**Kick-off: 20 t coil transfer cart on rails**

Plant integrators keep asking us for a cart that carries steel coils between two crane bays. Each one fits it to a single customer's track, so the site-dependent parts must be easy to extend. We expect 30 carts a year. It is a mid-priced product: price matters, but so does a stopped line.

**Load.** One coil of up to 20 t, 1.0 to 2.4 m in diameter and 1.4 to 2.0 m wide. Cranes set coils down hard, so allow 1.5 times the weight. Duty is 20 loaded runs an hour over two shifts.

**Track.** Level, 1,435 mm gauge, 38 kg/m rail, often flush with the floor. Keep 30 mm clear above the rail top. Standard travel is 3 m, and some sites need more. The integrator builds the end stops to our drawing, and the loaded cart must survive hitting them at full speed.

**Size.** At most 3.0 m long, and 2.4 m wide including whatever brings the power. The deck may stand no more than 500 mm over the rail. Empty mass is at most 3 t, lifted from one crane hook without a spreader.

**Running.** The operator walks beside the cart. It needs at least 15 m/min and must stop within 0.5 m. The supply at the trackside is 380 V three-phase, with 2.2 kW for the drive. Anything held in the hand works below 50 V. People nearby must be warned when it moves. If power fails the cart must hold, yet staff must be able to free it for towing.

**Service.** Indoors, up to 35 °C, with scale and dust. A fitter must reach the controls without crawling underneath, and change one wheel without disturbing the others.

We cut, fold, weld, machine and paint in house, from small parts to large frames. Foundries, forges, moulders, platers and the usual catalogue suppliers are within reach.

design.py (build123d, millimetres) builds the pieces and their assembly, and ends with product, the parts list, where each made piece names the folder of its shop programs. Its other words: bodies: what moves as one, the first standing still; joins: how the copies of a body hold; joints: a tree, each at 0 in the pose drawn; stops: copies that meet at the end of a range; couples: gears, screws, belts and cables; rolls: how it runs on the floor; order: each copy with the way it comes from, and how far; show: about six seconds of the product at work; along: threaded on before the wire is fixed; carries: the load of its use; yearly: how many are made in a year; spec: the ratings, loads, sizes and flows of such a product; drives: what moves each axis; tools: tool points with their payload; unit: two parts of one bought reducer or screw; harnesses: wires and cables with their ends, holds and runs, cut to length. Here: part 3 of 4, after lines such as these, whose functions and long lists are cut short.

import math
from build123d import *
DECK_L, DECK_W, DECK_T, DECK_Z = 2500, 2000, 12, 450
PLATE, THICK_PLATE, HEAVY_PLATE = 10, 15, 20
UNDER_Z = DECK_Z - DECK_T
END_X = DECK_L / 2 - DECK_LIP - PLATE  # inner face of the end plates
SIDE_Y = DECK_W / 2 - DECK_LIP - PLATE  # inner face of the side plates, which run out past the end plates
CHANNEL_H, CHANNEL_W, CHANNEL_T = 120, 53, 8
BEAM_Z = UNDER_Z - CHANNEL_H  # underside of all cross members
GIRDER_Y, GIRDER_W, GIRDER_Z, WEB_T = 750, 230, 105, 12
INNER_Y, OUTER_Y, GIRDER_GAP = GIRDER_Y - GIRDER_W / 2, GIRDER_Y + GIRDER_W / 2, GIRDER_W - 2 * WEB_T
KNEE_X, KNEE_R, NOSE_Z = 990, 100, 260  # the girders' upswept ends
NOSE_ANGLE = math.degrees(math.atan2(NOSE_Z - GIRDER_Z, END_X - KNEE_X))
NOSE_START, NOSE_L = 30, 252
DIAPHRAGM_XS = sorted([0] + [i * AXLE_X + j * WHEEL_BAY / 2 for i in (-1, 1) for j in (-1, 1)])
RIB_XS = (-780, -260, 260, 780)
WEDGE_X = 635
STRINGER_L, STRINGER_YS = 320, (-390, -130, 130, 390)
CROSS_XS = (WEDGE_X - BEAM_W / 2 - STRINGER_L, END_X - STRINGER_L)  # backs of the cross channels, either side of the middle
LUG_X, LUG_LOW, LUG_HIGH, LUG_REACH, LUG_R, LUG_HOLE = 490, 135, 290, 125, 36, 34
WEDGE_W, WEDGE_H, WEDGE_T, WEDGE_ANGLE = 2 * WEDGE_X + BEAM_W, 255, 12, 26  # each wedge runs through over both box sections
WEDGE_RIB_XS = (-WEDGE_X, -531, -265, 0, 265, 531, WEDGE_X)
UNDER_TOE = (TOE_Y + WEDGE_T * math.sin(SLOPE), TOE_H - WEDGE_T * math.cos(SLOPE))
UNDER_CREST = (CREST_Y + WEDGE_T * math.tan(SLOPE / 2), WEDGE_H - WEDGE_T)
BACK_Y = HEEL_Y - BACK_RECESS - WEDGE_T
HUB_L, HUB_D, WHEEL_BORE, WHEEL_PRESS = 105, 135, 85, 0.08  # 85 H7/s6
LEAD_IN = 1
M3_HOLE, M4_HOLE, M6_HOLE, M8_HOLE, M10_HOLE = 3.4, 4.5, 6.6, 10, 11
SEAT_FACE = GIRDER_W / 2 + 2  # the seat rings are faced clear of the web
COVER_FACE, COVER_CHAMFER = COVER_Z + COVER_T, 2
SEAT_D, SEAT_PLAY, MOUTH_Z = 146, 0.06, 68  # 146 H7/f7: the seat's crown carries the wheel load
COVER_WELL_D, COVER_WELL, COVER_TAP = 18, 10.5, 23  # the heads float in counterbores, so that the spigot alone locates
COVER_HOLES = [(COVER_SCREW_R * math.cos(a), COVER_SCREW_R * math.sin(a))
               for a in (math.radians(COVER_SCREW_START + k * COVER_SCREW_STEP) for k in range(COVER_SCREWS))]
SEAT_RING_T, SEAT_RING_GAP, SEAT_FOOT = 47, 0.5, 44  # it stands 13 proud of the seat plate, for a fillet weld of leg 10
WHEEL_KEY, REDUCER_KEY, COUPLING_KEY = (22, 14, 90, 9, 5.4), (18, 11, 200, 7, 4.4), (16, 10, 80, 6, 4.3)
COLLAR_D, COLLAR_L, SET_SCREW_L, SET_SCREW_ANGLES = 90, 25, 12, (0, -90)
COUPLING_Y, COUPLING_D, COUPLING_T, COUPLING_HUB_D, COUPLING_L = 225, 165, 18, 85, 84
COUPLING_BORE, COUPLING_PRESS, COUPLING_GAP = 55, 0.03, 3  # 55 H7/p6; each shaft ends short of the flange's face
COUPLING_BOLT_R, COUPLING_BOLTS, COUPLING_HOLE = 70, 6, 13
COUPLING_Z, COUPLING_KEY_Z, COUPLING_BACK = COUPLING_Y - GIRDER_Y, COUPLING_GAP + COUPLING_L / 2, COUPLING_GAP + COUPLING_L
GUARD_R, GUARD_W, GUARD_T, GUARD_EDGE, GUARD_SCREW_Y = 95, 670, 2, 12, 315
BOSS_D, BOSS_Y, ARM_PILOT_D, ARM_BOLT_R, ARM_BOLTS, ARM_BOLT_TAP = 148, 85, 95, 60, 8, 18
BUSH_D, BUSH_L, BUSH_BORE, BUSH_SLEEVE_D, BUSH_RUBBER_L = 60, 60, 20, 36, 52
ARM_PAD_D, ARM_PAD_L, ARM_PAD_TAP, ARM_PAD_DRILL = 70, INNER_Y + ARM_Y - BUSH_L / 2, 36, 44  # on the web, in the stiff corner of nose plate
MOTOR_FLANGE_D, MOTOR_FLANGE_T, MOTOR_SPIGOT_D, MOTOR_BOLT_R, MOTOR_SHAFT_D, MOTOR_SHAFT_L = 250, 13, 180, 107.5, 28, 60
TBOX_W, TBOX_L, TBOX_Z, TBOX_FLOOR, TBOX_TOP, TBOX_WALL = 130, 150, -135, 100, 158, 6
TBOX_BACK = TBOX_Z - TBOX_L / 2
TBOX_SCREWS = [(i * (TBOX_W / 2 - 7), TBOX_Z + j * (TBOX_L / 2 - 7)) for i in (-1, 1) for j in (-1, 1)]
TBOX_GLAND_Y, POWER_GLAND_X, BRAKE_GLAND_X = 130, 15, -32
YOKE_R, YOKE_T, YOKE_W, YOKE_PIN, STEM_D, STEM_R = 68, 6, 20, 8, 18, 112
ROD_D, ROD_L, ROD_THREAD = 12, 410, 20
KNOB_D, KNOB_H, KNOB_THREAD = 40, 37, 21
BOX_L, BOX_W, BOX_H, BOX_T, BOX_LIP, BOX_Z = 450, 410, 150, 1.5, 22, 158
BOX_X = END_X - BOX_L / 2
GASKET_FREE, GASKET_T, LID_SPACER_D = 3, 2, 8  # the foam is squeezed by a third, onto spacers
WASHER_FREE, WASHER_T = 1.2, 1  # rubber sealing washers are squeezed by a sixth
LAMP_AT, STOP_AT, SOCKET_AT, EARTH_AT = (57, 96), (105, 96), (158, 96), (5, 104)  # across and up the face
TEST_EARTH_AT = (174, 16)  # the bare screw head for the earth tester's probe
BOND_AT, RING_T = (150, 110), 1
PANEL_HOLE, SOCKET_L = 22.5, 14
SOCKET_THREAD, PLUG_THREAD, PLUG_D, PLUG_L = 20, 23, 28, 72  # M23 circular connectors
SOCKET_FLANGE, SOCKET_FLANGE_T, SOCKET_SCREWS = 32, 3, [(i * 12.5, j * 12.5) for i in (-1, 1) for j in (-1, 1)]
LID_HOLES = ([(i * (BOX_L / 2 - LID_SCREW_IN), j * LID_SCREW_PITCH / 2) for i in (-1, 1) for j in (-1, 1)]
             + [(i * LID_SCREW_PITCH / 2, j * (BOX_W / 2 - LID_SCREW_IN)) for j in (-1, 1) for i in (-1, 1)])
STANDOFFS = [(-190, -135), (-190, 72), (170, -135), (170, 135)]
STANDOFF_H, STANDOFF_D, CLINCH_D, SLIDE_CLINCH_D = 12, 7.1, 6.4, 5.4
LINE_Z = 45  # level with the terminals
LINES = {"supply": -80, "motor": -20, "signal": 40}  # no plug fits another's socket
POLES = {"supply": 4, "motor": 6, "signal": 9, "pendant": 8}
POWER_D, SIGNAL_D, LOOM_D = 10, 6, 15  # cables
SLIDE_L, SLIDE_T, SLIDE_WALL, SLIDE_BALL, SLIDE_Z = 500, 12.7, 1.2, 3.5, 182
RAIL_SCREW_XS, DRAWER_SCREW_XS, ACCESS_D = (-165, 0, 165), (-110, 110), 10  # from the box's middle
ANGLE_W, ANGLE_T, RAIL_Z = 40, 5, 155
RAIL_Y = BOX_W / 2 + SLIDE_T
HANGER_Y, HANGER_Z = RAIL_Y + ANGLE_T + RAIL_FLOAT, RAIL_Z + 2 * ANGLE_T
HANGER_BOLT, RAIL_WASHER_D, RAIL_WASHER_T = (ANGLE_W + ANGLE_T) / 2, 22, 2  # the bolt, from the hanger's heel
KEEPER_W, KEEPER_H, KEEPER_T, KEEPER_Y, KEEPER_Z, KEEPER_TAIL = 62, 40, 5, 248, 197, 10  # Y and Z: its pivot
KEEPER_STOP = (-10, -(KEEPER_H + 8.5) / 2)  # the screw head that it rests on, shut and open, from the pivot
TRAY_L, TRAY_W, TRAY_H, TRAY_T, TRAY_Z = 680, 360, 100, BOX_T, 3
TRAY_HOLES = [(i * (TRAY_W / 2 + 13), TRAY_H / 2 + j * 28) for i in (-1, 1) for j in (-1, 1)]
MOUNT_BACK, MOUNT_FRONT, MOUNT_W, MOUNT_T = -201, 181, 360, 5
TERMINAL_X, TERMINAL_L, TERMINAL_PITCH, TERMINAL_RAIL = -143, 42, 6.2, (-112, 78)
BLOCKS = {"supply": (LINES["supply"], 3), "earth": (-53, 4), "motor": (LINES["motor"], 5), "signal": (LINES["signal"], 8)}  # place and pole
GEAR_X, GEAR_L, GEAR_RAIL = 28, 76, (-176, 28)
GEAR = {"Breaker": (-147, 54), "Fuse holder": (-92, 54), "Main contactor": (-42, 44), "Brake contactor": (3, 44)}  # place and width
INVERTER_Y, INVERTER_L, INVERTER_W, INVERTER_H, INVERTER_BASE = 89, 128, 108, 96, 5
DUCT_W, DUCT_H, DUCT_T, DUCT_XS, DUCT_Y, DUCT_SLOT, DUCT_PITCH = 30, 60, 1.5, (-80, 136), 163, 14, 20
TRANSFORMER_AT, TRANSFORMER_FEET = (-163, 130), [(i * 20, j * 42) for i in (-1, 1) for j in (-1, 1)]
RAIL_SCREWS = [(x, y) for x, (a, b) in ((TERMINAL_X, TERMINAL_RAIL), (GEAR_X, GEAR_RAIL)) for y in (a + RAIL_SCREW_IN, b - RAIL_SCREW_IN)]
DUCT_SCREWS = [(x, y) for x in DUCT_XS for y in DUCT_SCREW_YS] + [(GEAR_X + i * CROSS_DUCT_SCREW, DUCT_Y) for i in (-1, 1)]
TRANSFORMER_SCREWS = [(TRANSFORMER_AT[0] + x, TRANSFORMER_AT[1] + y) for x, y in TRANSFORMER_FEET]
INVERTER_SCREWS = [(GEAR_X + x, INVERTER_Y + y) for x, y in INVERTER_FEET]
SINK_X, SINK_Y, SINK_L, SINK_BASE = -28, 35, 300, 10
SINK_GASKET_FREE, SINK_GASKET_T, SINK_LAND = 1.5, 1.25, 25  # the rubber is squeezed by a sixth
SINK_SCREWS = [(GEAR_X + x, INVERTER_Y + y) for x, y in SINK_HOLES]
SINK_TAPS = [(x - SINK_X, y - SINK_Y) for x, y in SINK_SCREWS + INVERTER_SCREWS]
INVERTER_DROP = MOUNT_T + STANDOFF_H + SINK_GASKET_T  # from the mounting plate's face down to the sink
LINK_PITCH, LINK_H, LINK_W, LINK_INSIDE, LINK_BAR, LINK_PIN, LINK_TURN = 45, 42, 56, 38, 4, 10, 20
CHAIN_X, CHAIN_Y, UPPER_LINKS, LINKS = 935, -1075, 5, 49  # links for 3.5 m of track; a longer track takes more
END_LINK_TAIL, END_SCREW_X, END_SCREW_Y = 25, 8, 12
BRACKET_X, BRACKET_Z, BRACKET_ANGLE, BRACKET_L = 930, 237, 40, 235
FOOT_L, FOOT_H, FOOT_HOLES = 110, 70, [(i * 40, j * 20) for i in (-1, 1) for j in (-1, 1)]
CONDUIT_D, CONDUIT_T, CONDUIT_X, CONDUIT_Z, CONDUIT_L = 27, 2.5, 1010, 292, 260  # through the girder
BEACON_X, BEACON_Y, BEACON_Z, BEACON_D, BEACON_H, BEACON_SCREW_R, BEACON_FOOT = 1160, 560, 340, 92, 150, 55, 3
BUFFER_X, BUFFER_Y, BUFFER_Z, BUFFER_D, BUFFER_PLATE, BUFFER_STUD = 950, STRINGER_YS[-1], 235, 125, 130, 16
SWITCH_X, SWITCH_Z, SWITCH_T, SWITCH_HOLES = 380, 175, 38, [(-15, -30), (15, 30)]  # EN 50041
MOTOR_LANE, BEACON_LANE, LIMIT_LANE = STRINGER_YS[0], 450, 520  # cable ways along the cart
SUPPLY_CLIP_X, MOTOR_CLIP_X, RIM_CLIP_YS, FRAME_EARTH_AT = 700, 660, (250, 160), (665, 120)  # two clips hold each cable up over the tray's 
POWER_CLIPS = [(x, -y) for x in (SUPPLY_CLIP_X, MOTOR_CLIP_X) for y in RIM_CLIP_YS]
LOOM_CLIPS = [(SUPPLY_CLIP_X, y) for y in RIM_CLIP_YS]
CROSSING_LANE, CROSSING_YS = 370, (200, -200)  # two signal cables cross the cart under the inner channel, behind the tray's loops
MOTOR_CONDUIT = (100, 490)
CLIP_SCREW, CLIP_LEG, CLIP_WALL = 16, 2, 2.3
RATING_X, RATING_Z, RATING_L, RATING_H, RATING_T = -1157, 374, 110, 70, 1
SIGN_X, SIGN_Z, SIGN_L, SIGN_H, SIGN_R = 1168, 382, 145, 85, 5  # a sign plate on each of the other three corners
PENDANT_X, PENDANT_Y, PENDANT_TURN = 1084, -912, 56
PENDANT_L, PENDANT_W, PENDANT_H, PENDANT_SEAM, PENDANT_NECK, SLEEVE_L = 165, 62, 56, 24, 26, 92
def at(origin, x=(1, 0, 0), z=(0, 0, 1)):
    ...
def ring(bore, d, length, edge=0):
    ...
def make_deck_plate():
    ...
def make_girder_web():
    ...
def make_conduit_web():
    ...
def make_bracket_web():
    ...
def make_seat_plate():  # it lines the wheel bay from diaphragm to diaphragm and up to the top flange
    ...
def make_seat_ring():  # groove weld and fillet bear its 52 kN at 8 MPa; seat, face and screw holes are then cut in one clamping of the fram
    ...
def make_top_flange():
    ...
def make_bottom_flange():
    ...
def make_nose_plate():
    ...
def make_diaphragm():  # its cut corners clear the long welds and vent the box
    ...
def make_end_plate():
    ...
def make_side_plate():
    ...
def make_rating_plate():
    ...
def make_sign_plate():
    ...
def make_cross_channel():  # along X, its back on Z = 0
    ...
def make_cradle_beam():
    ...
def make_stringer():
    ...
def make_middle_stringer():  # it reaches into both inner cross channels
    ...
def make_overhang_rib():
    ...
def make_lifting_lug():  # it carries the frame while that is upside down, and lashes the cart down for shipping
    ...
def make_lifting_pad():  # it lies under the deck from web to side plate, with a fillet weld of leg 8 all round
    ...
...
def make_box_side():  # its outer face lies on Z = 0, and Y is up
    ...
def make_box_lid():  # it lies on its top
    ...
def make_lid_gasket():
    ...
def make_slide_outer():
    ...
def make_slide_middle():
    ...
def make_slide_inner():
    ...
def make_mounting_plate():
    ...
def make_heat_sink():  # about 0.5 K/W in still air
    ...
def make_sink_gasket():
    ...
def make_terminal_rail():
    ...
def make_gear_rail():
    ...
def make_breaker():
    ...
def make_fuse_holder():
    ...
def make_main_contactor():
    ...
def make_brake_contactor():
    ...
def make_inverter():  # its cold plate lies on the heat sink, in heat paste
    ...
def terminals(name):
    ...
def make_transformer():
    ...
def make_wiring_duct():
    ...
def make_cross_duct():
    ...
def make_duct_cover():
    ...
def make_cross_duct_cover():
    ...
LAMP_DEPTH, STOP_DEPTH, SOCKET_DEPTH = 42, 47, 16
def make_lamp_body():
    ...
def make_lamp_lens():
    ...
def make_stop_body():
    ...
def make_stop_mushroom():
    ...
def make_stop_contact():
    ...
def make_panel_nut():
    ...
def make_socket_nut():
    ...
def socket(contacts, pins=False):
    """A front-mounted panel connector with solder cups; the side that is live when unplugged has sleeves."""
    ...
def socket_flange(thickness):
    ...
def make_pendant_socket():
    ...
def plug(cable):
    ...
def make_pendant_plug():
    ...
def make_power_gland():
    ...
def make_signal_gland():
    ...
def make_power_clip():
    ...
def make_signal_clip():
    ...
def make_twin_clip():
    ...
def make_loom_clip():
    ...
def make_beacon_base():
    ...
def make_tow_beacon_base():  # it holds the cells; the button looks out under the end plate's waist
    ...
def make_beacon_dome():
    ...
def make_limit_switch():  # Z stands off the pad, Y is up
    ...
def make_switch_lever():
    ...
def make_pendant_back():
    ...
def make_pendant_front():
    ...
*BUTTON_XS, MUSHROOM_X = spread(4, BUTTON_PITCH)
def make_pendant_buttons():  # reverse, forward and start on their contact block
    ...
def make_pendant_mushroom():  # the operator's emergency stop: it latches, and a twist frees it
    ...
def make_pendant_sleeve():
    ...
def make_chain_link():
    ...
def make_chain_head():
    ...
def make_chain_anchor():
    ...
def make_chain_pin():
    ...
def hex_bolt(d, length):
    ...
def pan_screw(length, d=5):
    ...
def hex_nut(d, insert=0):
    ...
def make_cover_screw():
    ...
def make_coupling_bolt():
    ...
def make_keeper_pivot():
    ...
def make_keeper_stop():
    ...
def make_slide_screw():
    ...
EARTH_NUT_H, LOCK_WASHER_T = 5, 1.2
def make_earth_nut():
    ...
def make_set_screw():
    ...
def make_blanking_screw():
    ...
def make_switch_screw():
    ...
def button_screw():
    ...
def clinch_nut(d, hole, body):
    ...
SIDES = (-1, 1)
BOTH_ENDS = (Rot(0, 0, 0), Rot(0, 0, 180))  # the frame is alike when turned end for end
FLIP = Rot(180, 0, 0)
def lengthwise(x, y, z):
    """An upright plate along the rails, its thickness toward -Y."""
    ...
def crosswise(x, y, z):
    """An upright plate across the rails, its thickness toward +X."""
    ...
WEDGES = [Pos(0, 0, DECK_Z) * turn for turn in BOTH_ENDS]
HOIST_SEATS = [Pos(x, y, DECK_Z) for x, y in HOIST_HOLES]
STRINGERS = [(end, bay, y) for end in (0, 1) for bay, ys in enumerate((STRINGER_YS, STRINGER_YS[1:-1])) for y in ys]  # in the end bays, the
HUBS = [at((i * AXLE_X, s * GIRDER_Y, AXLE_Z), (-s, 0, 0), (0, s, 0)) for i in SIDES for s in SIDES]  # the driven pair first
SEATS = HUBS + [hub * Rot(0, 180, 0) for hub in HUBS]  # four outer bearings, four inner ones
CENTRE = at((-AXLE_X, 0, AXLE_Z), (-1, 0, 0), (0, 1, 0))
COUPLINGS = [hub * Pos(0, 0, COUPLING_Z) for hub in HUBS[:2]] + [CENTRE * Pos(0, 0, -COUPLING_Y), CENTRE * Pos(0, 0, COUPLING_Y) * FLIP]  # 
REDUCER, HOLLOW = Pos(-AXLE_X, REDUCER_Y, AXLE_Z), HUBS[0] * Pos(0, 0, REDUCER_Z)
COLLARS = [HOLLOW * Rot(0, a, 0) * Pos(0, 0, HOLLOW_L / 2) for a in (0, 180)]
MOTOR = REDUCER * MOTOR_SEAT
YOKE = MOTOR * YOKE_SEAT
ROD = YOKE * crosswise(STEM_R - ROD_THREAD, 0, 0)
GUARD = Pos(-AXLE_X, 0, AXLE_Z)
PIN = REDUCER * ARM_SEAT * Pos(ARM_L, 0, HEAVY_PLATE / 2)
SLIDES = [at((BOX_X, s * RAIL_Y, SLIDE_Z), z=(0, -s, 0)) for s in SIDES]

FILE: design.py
SLIDE_SCREWS = ([slide * Pos(x, 0, SLIDE_WALL) for slide in SLIDES for x in RAIL_SCREW_XS]
                + [slide * Pos(x, 0, SLIDE_T - SLIDE_WALL) * FLIP for slide in SLIDES for x in DRAWER_SCREW_XS])

HANGERS = [Pos(x, s * HANGER_Y, HANGER_Z) * Rot(0, 0, a) for x, s, a in ((END_X, 1, 90), (END_X, -1, 180), (CROSS_XS[1], -1, 270), (CROSS_XS[1], 1, 0))]  # their lower ends
RAIL_FIXINGS = [hanger * Pos(HANGER_BOLT, HANGER_BOLT) for hanger in HANGERS]
KEEPER = crosswise(END_X, KEEPER_Y, KEEPER_Z)
BOX = Pos(BOX_X, 0, BOX_Z)
TRAY = BOX * Pos(-BOX_L / 2, 0, TRAY_Z)
PANEL = BOX * Pos(0, 0, STANDOFF_H + MOUNT_T)
ON_WASHER, SQUEEZED = Pos(0, 0, WASHER_T), Pos(0, 0, (WASHER_T - WASHER_FREE) / 2)
LAMP_HOLE, STOP_HOLE, SOCKET_HOLE, EARTH, TEST_EARTH = [BOX * crosswise(BOX_L / 2, y, z) for y, z in (LAMP_AT, STOP_AT, SOCKET_AT, EARTH_AT, TEST_EARTH_AT)]
LAMP, STOP, SOCKET = [hole * ON_WASHER for hole in (LAMP_HOLE, STOP_HOLE, SOCKET_HOLE)]
LINE_HOLES = {line: BOX * at((-BOX_L / 2, y, LINE_Z), (0, 1, 0), (-1, 0, 0)) for line, y in LINES.items()}
LINE_SOCKETS = {line: hole * ON_WASHER for line, hole in LINE_HOLES.items()}
BOND = BOX * crosswise(BOX_T - BOX_L / 2, *BOND_AT)  # the earth stud for the frame; paint is masked at all earth points
FRAME_EARTH = Pos(*FRAME_EARTH_AT, BEAM_Z) * FLIP
MOTOR_GLAND, BRAKE_GLAND = [MOTOR * Pos(x, TBOX_GLAND_Y, TBOX_BACK) * FLIP for x in (POWER_GLAND_X, BRAKE_GLAND_X)]
BEACONS = [end * Pos(BEACON_X, -BEACON_Y, BEACON_Z) * FLIP for end in BOTH_ENDS]
TOW_BEACON = Pos(BEACON_X, BEACON_Y, BEACON_Z) * FLIP  # on its own cells, for a dead cart
SWITCHES = [end * at((SWITCH_X, WEB_T - INNER_Y, SWITCH_Z), (-1, 0, 0), (0, 1, 0)) for end in BOTH_ENDS]
BUFFERS = [end * crosswise(BUFFER_X, s * BUFFER_Y, BUFFER_Z) for end in BOTH_ENDS for s in SIDES]
GIRDER_PIPE, MOTOR_PIPE = lengthwise(CONDUIT_X, CONDUIT_L / 2 - GIRDER_Y, CONDUIT_Z), crosswise(MOTOR_CONDUIT[0], MOTOR_LANE, BEAM_Z - CONDUIT_D / 2)
PIPE_ENDS = [pipe * end for pipe, length in ((GIRDER_PIPE, CONDUIT_L), (MOTOR_PIPE, MOTOR_CONDUIT[1] - MOTOR_CONDUIT[0])) for end in (Pos(0, 0, length), FLIP)]
PENDANT = Pos(PENDANT_X, PENDANT_Y, DECK_Z) * Rot(0, 0, PENDANT_TURN)
SLEEVE = PENDANT * crosswise(PENDANT_L / 2 + PENDANT_NECK, 0, PENDANT_H / 2)


def clip_at(x, y):
    """Under a cross member, its screw away from the centre line."""
    return at((x, y, BEAM_Z), (-math.copysign(1, y), 0, 0), (0, 0, -1))


def clip_across(x, y):
    """Under the cradle beam or the inner channel, its screw to the rear."""
    return at((x, y, BEAM_Z), (0, -1, 0), (0, 0, -1))


INNER_CLIP_X, OUTER_CLIP_X = [x - CHANNEL_W / 2 for x in CROSS_XS]
CLIPS = {
    "Power": [clip_across(*spot) for spot in POWER_CLIPS],
    "Signal": ([clip_at(x, -BEACON_LANE) for x in (WEDGE_X, OUTER_CLIP_X)] + [clip_at(x, LIMIT_LANE) for x in (WEDGE_X, INNER_CLIP_X, -INNER_CLIP_X)]
               + [clip_at(x, BEACON_LANE) for x in (WEDGE_X, INNER_CLIP_X, -INNER_CLIP_X, -WEDGE_X, -OUTER_CLIP_X)]),
    "Twin": [clip_at(WEDGE_X, CROSSING_LANE)] + [clip_across(INNER_CLIP_X + CLIP_SCREW, y) for y in CROSSING_YS],
    "Loom": [clip_across(*spot) for spot in LOOM_CLIPS],
}

# All M5 x 10 pan-head screws, by what they hold
PAN_SCREWS = {
    "rails": [PANEL * Pos(x, y, 1) for x, y in RAIL_SCREWS],
    "ducts": [PANEL * Pos(x, y, DUCT_T) for x, y in DUCT_SCREWS],
    "transformer": [PANEL * Pos(x, y, 2) for x, y in TRANSFORMER_SCREWS],
    "panel": [PANEL * Pos(x, y) for x, y in STANDOFFS],
    "lid": [BOX * Pos(x, y, BOX_H + GASKET_T + BOX_T) for x, y in LID_HOLES],
    "motor": [MOTOR * on_tbox(x, TBOX_TOP + 3, z) for x, z in TBOX_SCREWS],
    "beacons": [beacon * Pos(x, y, BEACON_FOOT) for beacon in [*BEACONS, TOW_BEACON] for x, y in BEACON_HOLES],
    "guard": [GUARD * Pos(x, y, GUARD_H - GUARD_T) * FLIP for x, y in GUARD_HOLES],
    "tray": [TRAY * crosswise(-TRAY_T, y, z) * FLIP for y, z in TRAY_HOLES],
    "earth": [FRAME_EARTH * Pos(0, 0, RING_T + LOCK_WASHER_T)],
    "clips": [clip * Pos(0, CLIP_SCREW, CLIP_LEG) for clip in sum(CLIPS.values(), [])],
}


def chain_bends(travel):
    """The angle at each of the chain's hinges: the bend rolls on by half of the cart's travel."""
    start = UPPER_LINKS + travel / (2 * LINK_PITCH)
    return [LINK_TURN * max(0, min(k + 0.5, start + 180 / LINK_TURN) - max(k - 0.5, start)) for k in range(LINKS + 1)]


ARM_TOP = LINK_PITCH / math.sin(math.radians(LINK_TURN / 2))  # the chain's upper run lies this far over the lower one
CHAIN = [Pos(CHAIN_X, CHAIN_Y, ARM_TOP + LINK_H / 2) * Rot(0, 0, 180)]
for bend in chain_bends(0):
    CHAIN.append(CHAIN[-1] * Pos(LINK_PITCH, 0, 0) * Rot(0, bend, 0))
ANCHOR = CHAIN[-1] * FLIP
CHAIN_SCREWS = [CHAIN[0] * Pos(END_SCREW_X, s * END_SCREW_Y, -LINK_H / 2) for s in SIDES]
BLOCK_PLACES = {name: PANEL * Pos(TERMINAL_X, y) for name, (y, _) in BLOCKS.items()}


def copies(piece, places):
    return [place * piece for place in places]


if __name__ == "__main__":
    assembly = Compound(children=[
        Pos(0, 0, UNDER_Z) * make_deck_plate(),  # Deck plate-1
        lengthwise(0, WEB_T - OUTER_Y, 0) * make_bracket_web(),  # Bracket web-1
        lengthwise(0, -INNER_Y, 0) * make_conduit_web(),  # Conduit web-1
        *copies(make_girder_web(), [lengthwise(0, y, 0) for y in (OUTER_Y, INNER_Y + WEB_T)]),  # Girder web
        *copies(make_seat_plate(), [seat * Pos(0, 0, GIRDER_GAP / 2 - HEAVY_PLATE) for seat in SEATS]),  # Seat plate
        *copies(make_seat_ring(), [seat * Pos(0, 0, SEAT_FACE - SEAT_RING_T) for seat in SEATS]),  # Seat ring
        *copies(make_top_flange(), [Pos(0, s * GIRDER_Y, UNDER_Z - THICK_PLATE) for s in SIDES]),  # Top flange
        *copies(make_bottom_flange(), [Pos(0, s * GIRDER_Y, GIRDER_Z) for s in SIDES]),  # Bottom flange
        *copies(make_nose_plate(), [Pos(0, s * GIRDER_Y, GIRDER_Z) * end * Pos(KNEE_X, 0) * Rot(0, -NOSE_ANGLE, 0) * Pos(NOSE_START + NOSE_L / 2, 0) for s in SIDES for end in BOTH_ENDS]),  # Nose plate
        *copies(make_diaphragm(), [crosswise(x - WEB_T / 2, s * GIRDER_Y, (UNDER_Z + GIRDER_Z) / 2) for s in SIDES for x in DIAPHRAGM_XS]),  # Diaphragm
        *copies(make_end_plate(), [end * crosswise(END_X, 0, 0) for end in BOTH_ENDS]),  # End plate
        *copies(make_side_plate(), [end * lengthwise(0, -SIDE_Y, BEAM_Z + CHANNEL_H / 2) for end in BOTH_ENDS]),  # Side plate
        lengthwise(RATING_X, -SIDE_Y - PLATE, RATING_Z) * make_rating_plate(),  # Rating plate-1
        *copies(make_sign_plate(), [BOTH_ENDS[end] * lengthwise(s * SIGN_X, -SIDE_Y - PLATE, SIGN_Z) for end, s in ((0, 1), (1, -1), (1, 1))]),  # Sign plate
        *copies(make_cross_channel(), [end * at((x, 0, BEAM_Z + CHANNEL_H / 2), (0, -1, 0), (-1, 0, 0)) for end in BOTH_ENDS for x in CROSS_XS]),  # Cross channel
        *copies(make_cradle_beam(), [end * Pos(WEDGE_X, 0, BEAM_Z + CHANNEL_H / 2) for end in BOTH_ENDS]),  # Cradle beam
        *copies(make_stringer(), [BOTH_ENDS[end] * lengthwise(CROSS_XS[bay] + STRINGER_L / 2, y + THICK_PLATE / 2, BEAM_Z + CHANNEL_H / 2) for end, bay, y in STRINGERS]),  # Stringer
        *copies(make_middle_stringer(), [lengthwise(0, y + THICK_PLATE / 2, BEAM_Z + CHANNEL_H / 2) for y in STRINGER_YS]),  # Middle stringer
        *copies(make_overhang_rib(), [end * crosswise(x - PLATE / 2, 0, 0) for end in BOTH_ENDS[::-1] for x in RIB_XS]),  # Overhang rib
        *copies(make_lifting_lug(), [end * crosswise(i * LUG_X - HEAVY_PLATE / 2, OUTER_Y, 0) for end in BOTH_ENDS[::-1] for i in SIDES]),  # Lifting lug
        *copies(make_lifting_pad(), [seat * Pos(0, 0, -DECK_T - HEAVY_PLATE) for seat in HOIST_SEATS]),  # Lifting pad
        *copies(make_blanking_screw(), HOIST_SEATS),  # Blanking screw
        *copies(make_wedge_cheek(), [wedge * crosswise(x, 0, 0) for wedge in WEDGES for x in (-WEDGE_W / 2, WEDGE_W / 2 - WEDGE_T)]),  # Wedge cheek
        *copies(make_wedge_rib(), [wedge * crosswise(x - WEDGE_T / 2, 0, 0) for wedge in WEDGES for x in WEDGE_RIB_XS]),  # Wedge rib
        *copies(make_wedge_back(), [wedge * lengthwise(0, BACK_Y + WEDGE_T, UNDER_CREST[1] / 2) for wedge in WEDGES]),  # Wedge back
        *copies(make_wedge_toe(), [wedge * lengthwise(0, UNDER_TOE[0] + WEDGE_T, UNDER_TOE[1] / 2) for wedge in WEDGES]),  # Wedge toe
        *copies(make_wedge_top(), WEDGES),  # Wedge top
        HANGERS[0] * Pos(0, 0, HANGER_L / 2) * make_keeper_hanger(),  # Keeper hanger-1
        *copies(make_box_hanger(), [hanger * Pos(0, 0, HANGER_L / 2) for hanger in HANGERS[1:]]),  # Box hanger
        *copies(make_hanger_foot(), [hanger * Pos(0, 0, -ANGLE_T) for hanger in HANGERS]),  # Hanger foot
        *copies(make_box_rail(), [at((BOX_X, s * RAIL_Y, RAIL_Z), (0, 0, 1), (-s, 0, 0)) for s in SIDES]),  # Box rail
        *copies(button_screw(), [fixing * Pos(0, 0, -2 * ANGLE_T) * FLIP for fixing in RAIL_FIXINGS]),  # Rail screw
        *copies(ring(M6_HOLE, RAIL_WASHER_D, RAIL_WASHER_T), RAIL_FIXINGS),  # Rail washer
        *copies(hex_nut(6, 1.8), [fixing * Pos(0, 0, RAIL_WASHER_T) for fixing in RAIL_FIXINGS]),  # Rail nut
        TRAY * make_cable_tray(),  # Cable tray-1
        PIN * Pos(0, 0, -BUSH_L / 2 - ARM_PAD_L) * make_arm_pad(),  # Arm pad-1
        *copies(make_beacon_shelf(), [beacon * Pos(0, 0, -PLATE) for beacon in [*BEACONS, TOW_BEACON]]),  # Beacon shelf
        *copies(make_switch_pad(), [switch * Pos(0, 0, -WEB_T) for switch in SWITCHES]),  # Switch pad
        *copies(make_buffer_bracket(), BUFFERS),  # Buffer bracket
        *copies(make_buffer_gusset(), [end * lengthwise(0, s * BUFFER_Y + HEAVY_PLATE / 2, 0) for end in BOTH_ENDS for s in SIDES]),  # Buffer gusset
        GIRDER_PIPE * make_girder_conduit(),  # Girder conduit-1
        MOTOR_PIPE * make_motor_conduit(),  # Motor conduit-1
        *copies(make_conduit_bush(), PIPE_ENDS),  # Conduit bush

        *copies(make_drive_wheel(), HUBS[:2]),  # Drive wheel
        *copies(make_idle_wheel(), HUBS[2:]),  # Idle wheel
        *copies(make_drive_shaft(), HUBS[:2]),  # Drive shaft
        *copies(make_idle_shaft(), HUBS[2:]),  # Idle shaft
        *copies(make_wheel_spacer(), [hub * Pos(0, 0, HUB_L / 2) for hub in HUBS]),  # Wheel spacer
        *copies(make_wheel_key(), [hub * key_seat(*DRIVE_KEYWAYS[0]) for hub in HUBS[:2]]),  # Wheel key
        *copies(make_bearing_housing(), SEATS[:4] + SEATS[6:]),  # Bearing housing
        *copies(make_through_housing(), SEATS[4:6]),  # Through housing
        *copies(make_bearing_shim(), [seat * Pos(0, 0, SEAT_FACE) for seat in SEATS]),  # Bearing shim
        *copies(make_bearing_cup(), [seat * Pos(0, 0, CUP_Z) * FLIP for seat in SEATS]),  # Bearing cup
        *copies(make_bearing_cone(), [seat * Pos(0, 0, CUP_Z) * FLIP for seat in SEATS]),  # Bearing cone
        *copies(make_wheel_seal(), [seat * Pos(0, 0, MOUTH_Z + LEAD_IN) for seat in SEATS]),  # Wheel seal
        *copies(make_shaft_seal(), [seat * Pos(0, 0, COVER_FACE) * FLIP for seat in SEATS[4:6]]),  # Shaft seal
        *copies(make_grease_nipple(), [seat * NIPPLE_SEAT for seat in SEATS]),  # Grease nipple
        *copies(make_relief_valve(), [seat * RELIEF_SEAT for seat in SEATS]),  # Relief valve
        *copies(make_cover_screw(), [seat * Pos(x, y, COVER_FACE - COVER_WELL) for seat in SEATS for x, y in COVER_HOLES]),  # Cover screw
        CENTRE * make_centre_shaft(),  # Centre shaft-1
        HUBS[0] * key_seat(*DRIVE_KEYWAYS[1]) * make_reducer_key(),  # Reducer key-1
        *copies(make_shaft_collar(), COLLARS),  # Shaft collar
        *copies(make_set_screw(), [collar * Rot(0, 0, a) * crosswise(REDUCER_SEAT / 2 + SET_SCREW_L, 0, COLLAR_L / 2) for collar in COLLARS for a in SET_SCREW_ANGLES]),  # Set screw
        *copies(make_coupling_half(), COUPLINGS[:2]),  # Coupling half
        *copies(make_coupling_hub(), [half * Pos(0, 0, COUPLING_GAP) for half in COUPLINGS[2:]]),  # Coupling hub
        *copies(make_coupling_sleeve(), COUPLINGS[2:]),  # Coupling sleeve
        *copies(make_coupling_key(), [half * key_seat(COUPLING_BORE, COUPLING_KEY, COUPLING_KEY_Z) for half in COUPLINGS]),  # Coupling key
        *copies(make_coupling_bolt(), [half * Pos(x, y, COUPLING_T) for half in COUPLINGS[:2] for x, y in COUPLING_HOLES]),  # Coupling bolt
        *copies(hex_nut(12, 3.6), [half * Pos(x, y, -COUPLING_T) * FLIP for half in COUPLINGS[:2] for x, y in COUPLING_HOLES]),  # Coupling nut
        GUARD * make_coupling_guard(),  # Coupling guard-1

        REDUCER * make_reducer_case(),  # Reducer case-1
        HOLLOW * make_reducer_output(),  # Reducer output-1
        MOTOR * make_reducer_input(),  # Reducer input-1
        REDUCER * ARM_SEAT * make_torque_arm(),  # Torque arm-1
        *copies(hex_bolt(10, 35), [REDUCER * ARM_SEAT * Pos(x, y) * FLIP for x, y in ARM_BOLT_HOLES]),  # Arm bolt
        PIN * make_arm_bush(),  # Arm bush-1
        PIN * Pos(0, 0, BUSH_L / 2) * hex_bolt(20, 90),  # Anchor bolt-1
        MOTOR * make_motor_stator(),  # Motor stator-1
        MOTOR * make_motor_rotor(),  # Motor rotor-1
        MOTOR * make_brake_disc(),  # Brake disc-1
        MOTOR * make_brake_magnet(),  # Brake magnet-1
        MOTOR * make_fan_cowl(),  # Fan cowl-1
        YOKE * make_release_yoke(),  # Release yoke-1
        ROD * make_release_rod(),  # Release rod-1
        ROD * Pos(0, 0, ROD_L - ROD_THREAD) * make_release_knob(),  # Release knob-1
        MOTOR * make_motor_terminals(),  # Motor terminals-1
        MOTOR * make_brake_rectifier(),  # Brake rectifier-1
        MOTOR * on_tbox(0, TBOX_TOP, TBOX_Z) * make_terminal_lid(),  # Terminal lid-1
        *copies(hex_bolt(12, 30), [MOTOR * place * Pos(0, 0, -MOTOR_FLANGE_T) * FLIP for place in PolarLocations(MOTOR_BOLT_R, 4, 45)]),  # Motor bolt

        BOX * make_box_body(),  # Box body-1
        *copies(make_box_side(), [BOX * end * lengthwise(0, BOX_W / 2, 0) for end in BOTH_ENDS[::-1]]),  # Box side
        BOX * Pos(0, 0, BOX_H + (GASKET_T - GASKET_FREE) / 2) * make_lid_gasket(),  # Lid gasket-1
        BOX * Pos(0, 0, BOX_H + GASKET_T + BOX_T) * FLIP * make_box_lid(),  # Box lid-1
        *copies(ring(5.3, LID_SPACER_D, GASKET_T), [BOX * Pos(x, y, BOX_H) for x, y in LID_HOLES]),  # Lid spacer
        KEEPER * Pos(KEEPER_TAIL - KEEPER_W / 2, 0, 0.5) * make_box_keeper(),  # Box keeper-1
        KEEPER * make_keeper_pivot(),  # Keeper pivot-1
        KEEPER * Pos(*KEEPER_STOP) * make_keeper_stop(),  # Keeper stop-1
        *copies(make_slide_outer(), SLIDES),  # Slide outer
        *copies(make_slide_middle(), SLIDES),  # Slide middle
        *copies(make_slide_inner(), SLIDES),  # Slide inner
        *copies(make_slide_screw(), SLIDE_SCREWS),  # Slide screw
        *copies(hex_nut(4, 1.8), [slide * Pos(x, 0, -ANGLE_T) * FLIP for slide in SLIDES for x in RAIL_SCREW_XS]),  # Slide nut
        *copies(clinch_nut(4, SLIDE_CLINCH_D, 7.9), [slide * Pos(x, 0, SLIDE_T + BOX_T) for slide in SLIDES for x in DRAWER_SCREW_XS]),  # Slide clinch nut
        *copies(clinch_nut(5, CLINCH_D, 8.7), [BOX * Pos(x, y, BOX_H - BOX_T) * FLIP for x, y in LID_HOLES] + [TRAY * crosswise(BOX_T, y, z) for y, z in TRAY_HOLES]),  # Clinch nut
        *copies(ring(5, STANDOFF_D, STANDOFF_H), [BOX * Pos(x, y) for x, y in STANDOFFS]),  # Standoff
        PANEL * Pos(0, 0, -MOUNT_T) * make_mounting_plate(),  # Mounting plate-1
        PANEL * Pos(TERMINAL_X, 0) * make_terminal_rail(),  # Terminal rail-1
        PANEL * Pos(GEAR_X, 0) * make_gear_rail(),  # Gear rail-1
        BLOCK_PLACES["supply"] * terminals("supply"),  # Supply terminals-1
        BLOCK_PLACES["earth"] * terminals("earth"),  # Earth terminals-1
        BLOCK_PLACES["motor"] * terminals("motor"),  # Drive terminals-1
        BLOCK_PLACES["signal"] * terminals("signal"),  # Signal terminals-1
        PANEL * Pos(GEAR_X, GEAR["Breaker"][0]) * make_breaker(),  # Breaker-1
        PANEL * Pos(GEAR_X, GEAR["Fuse holder"][0]) * make_fuse_holder(),  # Fuse holder-1
        PANEL * Pos(GEAR_X, GEAR["Main contactor"][0]) * make_main_contactor(),  # Main contactor-1
        PANEL * Pos(GEAR_X, GEAR["Brake contactor"][0]) * make_brake_contactor(),  # Brake contactor-1
        PANEL * Pos(GEAR_X, INVERTER_Y) * make_inverter(),  # Inverter-1
        BOX * Pos(SINK_X, SINK_Y, -SINK_GASKET_T) * make_heat_sink(),  # Heat sink-1
        BOX * Pos(GEAR_X, INVERTER_Y, -(SINK_GASKET_T + SINK_GASKET_FREE) / 2) * make_sink_gasket(),  # Sink gasket-1
        *copies(pan_screw(16), [BOX * Pos(x, y, BOX_T) for x, y in SINK_SCREWS] + [PANEL * Pos(x, y, INVERTER_BASE - INVERTER_DROP) for x, y in INVERTER_SCREWS]),  # Sink screw
        PANEL * Pos(*TRANSFORMER_AT) * make_transformer(),  # Transformer-1
        *copies(make_wiring_duct(), [PANEL * Pos(x, 0) for x in DUCT_XS]),  # Wiring duct

        *copies(make_duct_cover(), [PANEL * Pos(x, 0, DUCT_H) for x in DUCT_XS]),  # Duct cover
        PANEL * at((GEAR_X, DUCT_Y, 0), (0, 1, 0)) * make_cross_duct(),  # Cross duct-1
        PANEL * at((GEAR_X, DUCT_Y, DUCT_H), (0, 1, 0)) * make_cross_duct_cover(),  # Cross duct cover-1
        LAMP * make_lamp_body(),  # Lamp body-1
        LAMP * make_lamp_lens(),  # Lamp lens-1
        STOP * make_stop_body(),  # Stop body-1
        STOP * make_stop_mushroom(),  # Stop mushroom-1
        STOP * make_stop_contact(),  # Stop contact-1
        *copies(make_panel_nut(), [LAMP_HOLE, STOP_HOLE]),  # Panel nut
        *copies(ring(22, 28, WASHER_FREE), [LAMP_HOLE * SQUEEZED, STOP_HOLE * SQUEEZED]),  # Panel seal
        SOCKET * make_pendant_socket(),  # Pendant socket-1
        SOCKET_HOLE * SQUEEZED * socket_flange(WASHER_FREE),  # Flange seal-1
        *copies(pan_screw(12, 3), [SOCKET * Pos(x, y, SOCKET_FLANGE_T) for x, y in SOCKET_SCREWS]),  # Flange screw
        *copies(hex_nut(3, 1.6), [SOCKET_HOLE * Pos(x, y, -BOX_T) * FLIP for x, y in SOCKET_SCREWS]),  # Flange nut
        SOCKET * make_pendant_plug(),  # Pendant plug-1
        LINE_SOCKETS["supply"] * socket(POLES["supply"], pins=True),  # Supply socket-1
        LINE_SOCKETS["supply"] * plug(POWER_D),  # Supply plug-1
        LINE_SOCKETS["motor"] * socket(POLES["motor"]),  # Motor socket-1
        LINE_SOCKETS["motor"] * plug(POWER_D),  # Motor plug-1
        LINE_SOCKETS["signal"] * socket(POLES["signal"]),  # Signal socket-1
        LINE_SOCKETS["signal"] * plug(LOOM_D),  # Signal plug-1
        *copies(ring(SOCKET_THREAD, SOCKET_THREAD + 6, WASHER_FREE), [hole * SQUEEZED for hole in LINE_HOLES.values()]),  # Socket seal
        *copies(make_socket_nut(), LINE_HOLES.values()),  # Socket nut
        *copies(pan_screw(16), [EARTH, BOND * Pos(0, 0, RING_T), TEST_EARTH]),  # Earth screw
        *copies(make_earth_nut(), [stud * Pos(0, 0, -BOX_T - z) * FLIP for stud in (EARTH, BOND) for z in (0, EARTH_NUT_H + RING_T)] + [TEST_EARTH * Pos(0, 0, -BOX_T) * FLIP]),  # Earth nut
        FRAME_EARTH * Pos(0, 0, RING_T) * ring(5.1, 9.2, LOCK_WASHER_T),  # Lock washer-1
        MOTOR_GLAND * make_power_gland(),  # Power gland-1
        BRAKE_GLAND * make_signal_gland(),  # Signal gland-1
        *copies(pan_screw(10), sum(PAN_SCREWS.values(), [])),  # Pan screw

        *copies(make_power_clip(), CLIPS["Power"]),  # Power clip
        *copies(make_signal_clip(), CLIPS["Signal"]),  # Signal clip
        *copies(make_twin_clip(), CLIPS["Twin"]),  # Twin clip
        *copies(make_loom_clip(), CLIPS["Loom"]),  # Loom clip
        *copies(make_beacon_base(), BEACONS),  # Beacon base
        *copies(make_beacon_dome(), BEACONS),  # Beacon dome
        TOW_BEACON * make_tow_beacon_base(),  # Tow beacon base-1
        TOW_BEACON * make_beacon_dome(),  # Tow beacon dome-1
        *copies(make_limit_switch(), SWITCHES),  # Limit switch
        *copies(make_switch_lever(), SWITCHES),  # Switch lever
        *copies(make_switch_screw(), [switch * Pos(x, y, SWITCH_T) for switch in SWITCHES for x, y in SWITCH_HOLES]),  # Switch screw
        *copies(make_buffer(), [place * Pos(0, 0, HEAVY_PLATE) for place in BUFFERS]),  # Buffer
        PENDANT * make_pendant_back(),  # Pendant back-1
        PENDANT * make_pendant_front(),  # Pendant front-1
        PENDANT * make_pendant_buttons(),  # Pendant buttons-1
        PENDANT * Pos(MUSHROOM_X, 0, PENDANT_H) * make_pendant_mushroom(),  # Pendant mushroom-1
        SLEEVE * make_pendant_sleeve(),  # Pendant sleeve-1
        lengthwise(BRACKET_X, -OUTER_Y, BRACKET_Z) * make_bracket_foot(),  # Bracket foot-1
        at((BRACKET_X + BRACKET_ANGLE / 2, -OUTER_Y - PLATE - BRACKET_L / 2, ARM_TOP), (-1, 0, 0), (0, -1, 0)) * make_bracket_arm(),  # Bracket arm-1
        *copies(hex_bolt(8, 20), [lengthwise(BRACKET_X + x, -OUTER_Y - PLATE, BRACKET_Z + z) for x, z in FOOT_HOLES]),  # Bracket bolt
        CHAIN[0] * make_chain_head(),  # Chain head-1
        *copies(make_chain_link(), CHAIN[1:-1]),  # Chain link
        ANCHOR * make_chain_anchor(),  # Chain anchor-1
        *copies(make_chain_pin(), [link * at((LINK_PITCH, s * LINK_W / 2, 0), z=(0, s, 0)) for link in CHAIN[:-1] for s in SIDES]),  # Chain pin
        *copies(button_screw(), [place * Pos(0, 0, LINK_BAR) for place in CHAIN_SCREWS]),  # Chain screw
        *copies(hex_nut(6, 1.8), [place * Pos(0, 0, -ANGLE_T) * FLIP for place in CHAIN_SCREWS]),  # Chain nut
    ])


# ---------------------------------------------------------------- parts list

YELLOW, BLUE, GREY = "#f5d800 paint", "#3f7fd0 paint", "#dcdcd8 paint"
S355, S235 = "structural steel S355", "mild steel S235"
REDUCER_UNIT = "helical-bevel gearbox reducer 77:1, 1550 N m, hollow shaft 60, IEC 100 B5 input"
MOTOR_UNIT = "IEC induction brake motor 100L B5, 2.2 kW, 1430 rpm, 380 V 5 A, IP55, spring-applied brake 16 N m with rectifier and self-returning hand release"
BEARING_UNIT = "taper roller bearing 32212, 60 x 110 x 29.75"
WHEEL_UNIT = "forged crane wheel 315, one flange, tread and flange hardened to 300-380 HB, bore 85 H7"
COUPLING_UNIT = "flex-rigid gear coupling, 2000 N m, bores 55 H7 with keyways"
SLIDE_UNIT = "telescopic ball slide, three members, 500 long, 500 stroke, with end stops, 45 kg a pair"
CHAIN_UNIT = "energy chain 34 x 38 inside, pitch 45, bend radius 100, with end connectors"
PENDANT_UNIT = "pendant control station, 3 buttons and latching emergency stop, 36 V 5 A, IP65"
BEACON_UNIT = "warning beacon with sounder, LED, 36 V AC 5 W, 90 dB"
TOW_UNIT = "battery warning beacon with sounder, LED, 90 dB, push button, four AA cells"
SWITCH_UNIT = "roller lever limit switch EN 50041, 1 NC, 36 V 6 A, IP66"
LAMP_UNIT = "signal lamp 22 mm, LED, 36 V AC, red, screw terminals"
STOP_UNIT = "emergency stop mushroom switch for a 22 mm hole, latching, 1 NC, 36 V 6 A"


def made(material, finish, *pieces):
    return {name: {"folder": name.lower().replace(" ", "_"), "material": material, "finish": finish} for name in pieces}


def unit(name, material, finish, grams, *threads):
    return {"bought": name, "material": material, "finish": finish, "grams": grams, **({"threads": list(threads)} if threads else {})}


def point(place, x=0, y=0, z=0):
    return [round(v, 3) for v in (place * Pos(x, y, z)).position]


def way(place, x=0, y=0, z=0):
    return [round(b - a, 3) for a, b in zip(place.position, (place * Pos(x, y, z)).position)]


def thread(male, d, pitch, start, stop, place=Pos()):
    return {"male": male, "d": d, "pitch": pitch, "from": point(place, z=start), "to": point(place, z=stop)}


def connector(line, kind, fixed, free, flanged=False):
    body = [] if flanged else [thread(True, SOCKET_THREAD, 1.5, 0, -9)]
    return {f"{line} socket": unit(f"{kind}, {fixed} {'flange' if flanged else 'panel'} socket", "zinc alloy", "nickel", 55 if flanged else 45, *body, thread(True, PLUG_THREAD, 1, 3, SOCKET_L)),
            f"{line} plug": unit(f"{kind}, {free} cable plug", "zinc alloy", "nickel", 110, thread(False, PLUG_THREAD, 1, 5, SOCKET_L))}


def nut_thread(d):
    return thread(False, d, 1.5, -BOX_T, -BOX_T - 5)


PIECES = {
    **made(S355, YELLOW, "Deck plate", "Bracket web", "Conduit web", "Girder web", "Seat plate", "Seat ring", "Top flange", "Bottom flange", "Nose plate", "Diaphragm",
           "End plate", "Side plate", "Cradle beam", "Stringer", "Middle stringer", "Overhang rib", "Lifting lug", "Wedge cheek", "Wedge rib", "Wedge back", "Wedge toe", "Arm pad",
           "Wedge top", "Lifting pad", "Beacon shelf", "Switch pad", "Buffer bracket", "Buffer gusset", "Torque arm"),
    **made("steel DC01", YELLOW, "Coupling guard"),
    **made("steel DC01", "steel", "Bearing shim"),
    **made(S235, YELLOW, "Cross channel", "Keeper hanger", "Box hanger", "Hanger foot", "Box rail", "Girder conduit", "Motor conduit"),
    **made(S235, BLUE, "Bracket foot", "Bracket arm", "Box keeper"),
    **made("aluminium 5052-H32", "aluminium", "Rating plate"),
    **made("aluminium 5052-H32", "#c9a04a paint", "Sign plate"),
    **made("alloy steel 42CrMo4", "steel", "Drive shaft", "Idle shaft", "Centre shaft"),
    **made("cast steel", YELLOW, "Bearing housing", "Through housing"),
    **made("steel C45", "steel", "Wheel spacer", "Shaft collar"),
    **made("steel DC01", GREY, "Box body", "Box side", "Box lid", "Cable tray"),
    **made(S235, "zinc steel", "Mounting plate", "Release rod"),
    **made("aluminium 6063-T6", "black anodised aluminium", "Heat sink"),
    **made("foam", "black rubber", "Lid gasket"),
    **made("rubber EPDM", "black rubber", "Sink gasket"),
    "Drive wheel": unit(f"{WHEEL_UNIT} with keyway", "alloy steel 42CrMo4", "blackened steel", 55500),
    "Idle wheel": unit(WHEEL_UNIT, "alloy steel 42CrMo4", "blackened steel", 55600),
    "Coupling half": unit(COUPLING_UNIT, "steel C45", "steel", 4300),
    "Coupling hub": unit(COUPLING_UNIT, "alloy steel 42CrMo4", "steel", 2350),
    "Coupling sleeve": unit(COUPLING_UNIT, "alloy steel 42CrMo4", "steel", 2800),
    "Coupling bolt": unit("fitted bolt DIN 609 M12 x 55, 8.8", "zinc steel", "zinc steel", 70, thread(True, 12, 1.75, -32, -55)),
    "Bearing cup": unit(BEARING_UNIT, "bearing steel 100Cr6", "ground steel", 380),
    "Bearing cone": unit(BEARING_UNIT, "bearing steel 100Cr6", "ground steel", 770),
    "Wheel seal": unit("rotary shaft seal 105 x 130 x 12, type A, nbr", "rubber", "black rubber", 110),
    "Shaft seal": unit("rotary shaft seal 60 x 80 x 8, type A, nbr", "rubber", "black rubber", 36),
    "Grease nipple": unit("conical grease nipple M6 x 1", "zinc steel", "zinc steel", 3, thread(True, 6, 1, -5.5, 0)),
    "Relief valve": unit("grease relief fitting M6 x 1, opens at 0.1 bar", "zinc steel", "zinc steel", 3, thread(True, 6, 1, -5.5, 0)),
    "Wheel key": unit("parallel key DIN6885 A 22 x 14 x 90, steel C45", "steel C45", "bright steel", 206),
    "Reducer key": unit("parallel key DIN6885 A 18 x 11 x 200, steel C45", "steel C45", "bright steel", 304),
    "Coupling key": unit("parallel key DIN6885 A 16 x 10 x 80, steel C45", "steel C45", "bright steel", 96),
    "Reducer case": unit(REDUCER_UNIT, "cast iron", "#46607a paint", 58000,
                         *[thread(False, 12, 1.75, 0, 18, MOTOR_SEAT * place) for place in PolarLocations(MOTOR_BOLT_R, 4, 45)],
                         *[thread(False, 10, 1.5, HEAVY_PLATE, HEAVY_PLATE + ARM_BOLT_TAP, ARM_SEAT * Pos(x, y)) for x, y in ARM_BOLT_HOLES]),
    "Reducer output": unit(REDUCER_UNIT, "case-hardening steel 16MnCr5", "steel", 13000),
    "Reducer input": unit(REDUCER_UNIT, "case-hardening steel 16MnCr5", "steel", 3000),
    "Arm bush": unit("rubber-metal bush 20 x 60 x 60, 6 kN radial", "steel and rubber", "black rubber", 560),
    "Motor stator": unit(MOTOR_UNIT, "aluminium", "#46607a paint", 19000,
                         *[thread(False, 5, 0.8, 0, -10, on_tbox(x, TBOX_TOP, z)) for x, z in TBOX_SCREWS],
                         *[thread(False, d, 1.5, 0, TBOX_WALL, Pos(x, TBOX_GLAND_Y, TBOX_BACK)) for x, d in ((POWER_GLAND_X, 20), (BRAKE_GLAND_X, 16))]),
    "Motor rotor": unit(MOTOR_UNIT, "steel C45", "steel", 8000),
    "Brake disc": unit(MOTOR_UNIT, "steel with linings", "black", 255),
    "Brake magnet": unit(MOTOR_UNIT, "mild steel", "zinc steel", 3200),
    "Release yoke": unit(MOTOR_UNIT, "mild steel", "zinc steel", 300, thread(False, ROD_D, 1.75, 0, -ROD_THREAD - 2, crosswise(STEM_R, 0, 0))),
    "Release knob": unit("ball knob 40 mm, M12, black", "phenolic plastic", "polished black plastic", 42.7, thread(False, ROD_D, 1.75, 0, KNOB_THREAD)),
    "Fan cowl": unit(MOTOR_UNIT, "mild steel", "#46607a paint", 900),
    "Motor terminals": unit(MOTOR_UNIT, "brass studs on bakelite", "brass", 120),
    "Brake rectifier": unit(MOTOR_UNIT, "PA6", "black plastic", 50),
    "Terminal lid": unit(MOTOR_UNIT, "aluminium", "#46607a paint", 160),
    "Terminal rail": unit("DIN rail EN 60715 35 x 7.5, 190 long", "zinc steel", "zinc steel", 68),
    "Gear rail": unit("DIN rail EN 60715 35 x 7.5, 204 long", "zinc steel", "zinc steel", 74),
    "Supply terminals": unit("DIN rail terminal blocks 4 mm2, 3 poles, 800 V 32 A", "PA6", "grey plastic", 30),
    "Earth terminals": unit("DIN rail earth terminal blocks 4 mm2, 4 poles bridged, 8 clamps", "PA6", "#7fb52a plastic", 80),
    "Drive terminals": unit("DIN rail terminal blocks 4 mm2, 5 poles, 800 V 32 A", "PA6", "grey plastic", 50),
    "Signal terminals": unit("DIN rail terminal blocks 4 mm2, 8 poles, 800 V 32 A", "PA6", "grey plastic", 80),
    "Breaker": unit("miniature circuit breaker, 3 poles, D10, 400 V 10 A", "PA6", "white plastic", 340),
    "Fuse holder": unit("fuse holder, 3 poles, 500 V, with fuses 10 x 38 of 1 A, 1 A and 2 A", "PA6", "white plastic", 190),
    "Main contactor": unit("contactor, 3 poles, 380 V 12 A AC-3, 1 NO, coil 36 V AC", "PA6", "dark grey plastic", 340),
    "Brake contactor": unit("contactor, 2 poles, 380 V 6 A AC-3, 1 NO, coil 36 V AC", "PA6", "dark grey plastic", 220),
    "Inverter": unit("frequency inverter 2.2 kW, 380 V 5.6 A, cold plate, vector control with torque limit, motor protection and brake relay", "PC-ABS on aluminium", "dark grey plastic", 1300),
    "Transformer": unit("control transformer 380 V to 36 V, 63 VA", "electrical steel and copper", "dark grey paint", 1500),
    "Wiring duct": unit("slotted wiring duct 30 x 60, 354 long", "PVC", "grey plastic", 60),
    "Cross duct": unit("slotted wiring duct 30 x 60, 180 long", "PVC", "grey plastic", 33),
    "Duct cover": unit("wiring duct cover 30, 354 long", "PVC", "grey plastic", 30),
    "Cross duct cover": unit("wiring duct cover 30, 180 long", "PVC", "grey plastic", 15),
    "Lamp body": unit(LAMP_UNIT, "PA6", "red plastic", 14, thread(True, 22, 1.5, 0, -LAMP_DEPTH)),
    "Lamp lens": unit(LAMP_UNIT, "PC", "#ff3030 plastic", 4),
    "Stop body": unit(STOP_UNIT, "PA6", "black plastic", 14, thread(True, 22, 1.5, 0, -13)),
    "Stop mushroom": unit(STOP_UNIT, "PA6", "#d81e1e plastic", 14),
    "Stop contact": unit(STOP_UNIT, "PA6", "grey plastic", 17),
    "Panel nut": unit("panel nut M22 x 1.5", "PA6", "black plastic", 3, nut_thread(22)),
    **connector("Pendant", "M23 connector, 8 poles, keyed, 160 V 8 A", "female", "male", flanged=True),
    **connector("Supply", "M23 power connector, 3 poles and leading earth, 630 V 28 A", "male", "female"),
    **connector("Motor", "M23 power connector, screened, 5 poles and leading earth, 630 V 28 A", "female", "male"),
    **connector("Signal", "M23 signal connector, 9 poles, keyed, 160 V 8 A, four-hole cable seal", "female", "male"),
    "Power gland": unit("EMC cable gland M20 for 10 mm screened cable", "brass", "nickel", 60, thread(True, 20, 1.5, 0, -8)),
    "Signal gland": unit("nylon cable gland M16 for 6 mm cable", "PA6", "black plastic", 7, thread(True, 16, 1.5, 0, -8)),
    "Panel seal": unit("flat sealing washer 22 x 28 x 1.2", "rubber NBR", "black rubber", 0.35),
    "Socket seal": unit("flat sealing washer 20 x 26 x 1.2", "rubber NBR", "black rubber", 0.3),
    "Flange seal": unit("flat seal for a flange socket, 32 x 32 x 1.2", "rubber NBR", "black rubber", 1),
    "Socket nut": unit("panel locknut M20 x 1.5", "brass", "nickel", 7, nut_thread(SOCKET_THREAD)),
    "Earth nut": unit("serrated flange nut M5, class 8, zinc plated, DIN 6923", "zinc steel", "zinc steel", 2.1, thread(False, 5, 0.8, 0, EARTH_NUT_H)),
    "Lock washer": unit("spring lock washer M5, DIN 127 B, 5.1 x 9.2 x 1.2", "spring steel", "zinc steel", 0.4),
    "Rail washer": unit("wide washer DIN 440 R M6, 6.6 x 22 x 2", "zinc steel", "zinc steel", 5.4),
    "Slide outer": unit(SLIDE_UNIT, "zinc steel", "zinc steel", 290),
    "Slide middle": unit(SLIDE_UNIT, "zinc steel", "zinc steel", 280),
    "Slide inner": unit(SLIDE_UNIT, "zinc steel", "zinc steel", 200),
    "Keeper pivot": unit("shoulder screw 5 x 6, M4, 12.9", "alloy steel", "blackened steel", 3.4, thread(True, 4, 0.7, -2, -8)),
    "Lid spacer": unit("spacer sleeve 5.3 x 8 x 2", "zinc steel", "zinc steel", 0.45),
    "Conduit bush": unit("push-in end bush for conduit of 22 bore", "PA6", "black plastic", 2),
    "Power clip": unit("cushioned steel cable clip for 10 mm cable", "zinc steel", "zinc steel", 6.5),
    "Signal clip": unit("cushioned steel cable clip for 6 mm cable", "zinc steel", "zinc steel", 5),
    "Twin clip": unit("cushioned steel cable clip for 12 mm cable", "zinc steel", "zinc steel", 7.3),
    "Loom clip": unit("cushioned steel cable clip for 15 mm cable", "zinc steel", "zinc steel", 8.5),
    "Beacon base": unit(BEACON_UNIT, "ABS", "black plastic", 280),
    "Beacon dome": unit(BEACON_UNIT, "PC", "#7a0e16 plastic", 90),
    "Tow beacon base": unit(TOW_UNIT, "ABS", "black plastic", 350),
    "Tow beacon dome": unit(TOW_UNIT, "PC", "#7a0e16 plastic", 90),
    "Limit switch": unit(SWITCH_UNIT, "zinc alloy", "dark grey paint", 260),
    "Switch lever": unit(SWITCH_UNIT, "zinc steel", "blackened steel", 45),
    "Buffer": unit("polyurethane buffer 125 x 125, 1530 J at 103 kN, stud M16", "polyurethane on steel", "black rubber", 1300, thread(True, BUFFER_STUD, 2, 0, -18)),
    "Pendant back": unit(PENDANT_UNIT, "ABS", "#ff5a1e plastic", 140),
    "Pendant front": unit(PENDANT_UNIT, "ABS", "#ff5a1e plastic", 170),
    "Pendant buttons": unit(PENDANT_UNIT, "PA6", "white plastic", 150),
    "Pendant mushroom": unit(PENDANT_UNIT, "PA6", "#d81e1e plastic", 10),
    "Pendant sleeve": unit(PENDANT_UNIT, "PVC", "black rubber", 25),
    "Chain head": unit(CHAIN_UNIT, "PA6-GF30", "black plastic", 90),
    "Chain link": unit(CHAIN_UNIT, "PA6-GF30", "black plastic", 45),
    "Chain anchor": unit(CHAIN_UNIT, "PA6-GF30", "black plastic", 90),
    "Chain pin": unit(CHAIN_UNIT, "acetal (POM)", "#d8cf4a plastic", 1),
    # Screws in tapped holes and set screws go in with medium thread locker, which is no piece
    "Cover screw": {"bought": "ISO4762 M10x30", "finish": YELLOW},
    "Blanking screw": {"bought": "ISO4026 M20x30", "finish": YELLOW},
    **{name: {"bought": size} for name, size in {
        "Set screw": "ISO4026 M10x12", "Coupling nut": "ISO7040 M12", "Arm bolt": "ISO4017 M10x35", "Anchor bolt": "ISO4017 M20x90",
        "Motor bolt": "ISO4017 M12x30", "Clinch nut": "CLINCH M5", "Standoff": "STANDOFF M5x12", "Earth screw": "ISO7045 M5x16",
        "Slide screw": "ISO7380 M4x12", "Slide nut": "ISO10511 M4", "Slide clinch nut": "CLINCH M4", "Keeper stop": "ISO4762 M5x8",
        "Flange screw": "ISO7045 M3x12", "Flange nut": "ISO10511 M3", "Sink screw": "ISO7045 M5x16", "Rail screw": "ISO7380 M6x20", "Rail nut": "ISO7040 M6",
        "Pan screw": "ISO7045 M5x10", "Switch screw": "ISO4762 M5x45", "Bracket bolt": "ISO4017 M8x20", "Chain screw": "ISO7380 M6x20",
        "Chain nut": "ISO7040 M6"}.items()},
}


# ---------------------------------------------------------------- bodies and joins


def named(piece, *numbers):
    return [f"{piece}-{n}" for n in numbers]


def every(piece, count, group=1):
    """The group-th lot of so many copies."""
    return named(piece, *range((group - 1) * count + 1, group * count + 1))


def pan_screws(*wanted):
    uses = [name for name, places in PAN_SCREWS.items() for _ in places]
    return named("Pan screw", *[k for k, name in enumerate(uses, 1) if name in wanted])


OUTER_WEBS, INNER_WEBS = ["Bracket web-1", "Girder web-1"], ["Conduit web-1", "Girder web-2"]
WHEELS, SHAFTS = every("Drive wheel", 2) + every("Idle wheel", 2), every("Drive shaft", 2) + every("Idle shaft", 2)
HOUSINGS = every("Bearing housing", 4) + every("Through housing", 2) + named("Bearing housing", 5, 6)
CROSS_MEMBERS = every("Cradle beam", 2) + every("Cross channel", 4)
BOX_HANGERS = ["Keeper hanger-1", *every("Box hanger", 3)]
RAIL_GEAR = [f"{name}-1" for name in GEAR]
TERMINAL_BLOCKS = dict(zip(BLOCKS, ("Supply terminals-1", "Earth terminals-1", "Drive terminals-1", "Signal terminals-1")))
BACK_SOCKETS, BACK_PLUGS = [{line: f"{line.capitalize()} {half}-1" for line in LINES} for half in ("socket", "plug")]
DRAWER_SCREWS = every("Slide screw", len(SLIDE_SCREWS))[2 * len(RAIL_SCREW_XS):]
BOX_PIECES = {"Box body": 1, "Box side": 2, "Box lid": 1, "Lid gasket": 1, "Lid spacer": 8, "Clinch nut": 12, "Slide clinch nut": 4, "Standoff": 4, "Slide inner": 2,
              "Mounting plate": 1, "Terminal rail": 1, "Gear rail": 1, "Inverter": 1, "Transformer": 1, "Wiring duct": 2, "Duct cover": 2, "Cross duct": 1, "Cross duct cover": 1,
              "Lamp body": 1, "Lamp lens": 1, "Stop body": 1, "Stop mushroom": 1, "Stop contact": 1, "Panel nut": 2, "Panel seal": 2, "Socket seal": 3, "Socket nut": 3,
              "Pendant socket": 1, "Pendant plug": 1, "Flange seal": 1, "Flange screw": 4, "Flange nut": 4, "Earth screw": 3, "Earth nut": 5,
              "Heat sink": 1, "Sink gasket": 1, "Sink screw": len(SINK_TAPS), "Cable tray": 1}
CHAIN_BODIES = ["frame"] + [f"link {k}" for k in range(1, LINKS + 1)] + ["anchor"]


def turning_with(n):
    return [WHEELS[n - 1], SHAFTS[n - 1], f"Wheel spacer-{n}", *named("Bearing cone", n, n + 4)]


BODIES = {
    "frame": ["Deck plate-1"],
    "drive axle": [*turning_with(1), *turning_with(2), *every("Wheel key", 2), "Centre shaft-1", "Reducer key-1", "Reducer output-1", *every("Shaft collar", 2),
                   *every("Set screw", 4), *every("Coupling half", 2), *every("Coupling hub", 2), *every("Coupling sleeve", 2), *every("Coupling key", 4),
                   *every("Coupling bolt", 2 * COUPLING_BOLTS), *every("Coupling nut", 2 * COUPLING_BOLTS)],
    "near idler": turning_with(3),
    "far idler": turning_with(4),
    "rotor": ["Motor rotor-1", "Brake disc-1", "Reducer input-1"],
    "release": ["Release yoke-1", "Release rod-1", "Release knob-1"],
    "keeper": ["Box keeper-1"],
    "near slide": ["Slide middle-1"],
    "far slide": ["Slide middle-2"],
    "drawer": [*[copy for piece, count in BOX_PIECES.items() for copy in every(piece, count)], *RAIL_GEAR, *TERMINAL_BLOCKS.values(), *BACK_SOCKETS.values(),
               *BACK_PLUGS.values(), *DRAWER_SCREWS, *pan_screws("rails", "ducts", "transformer", "panel", "lid", "tray")],
    **{f"link {k}": [f"Chain link-{k}", *every("Chain pin", 2, k + 1)] for k in range(1, LINKS + 1)},
    "anchor": ["Chain anchor-1"],
}


def joined(how, pieces, *others):
    return [[a, b, how] for a in pieces for b in others]


JOINS = []
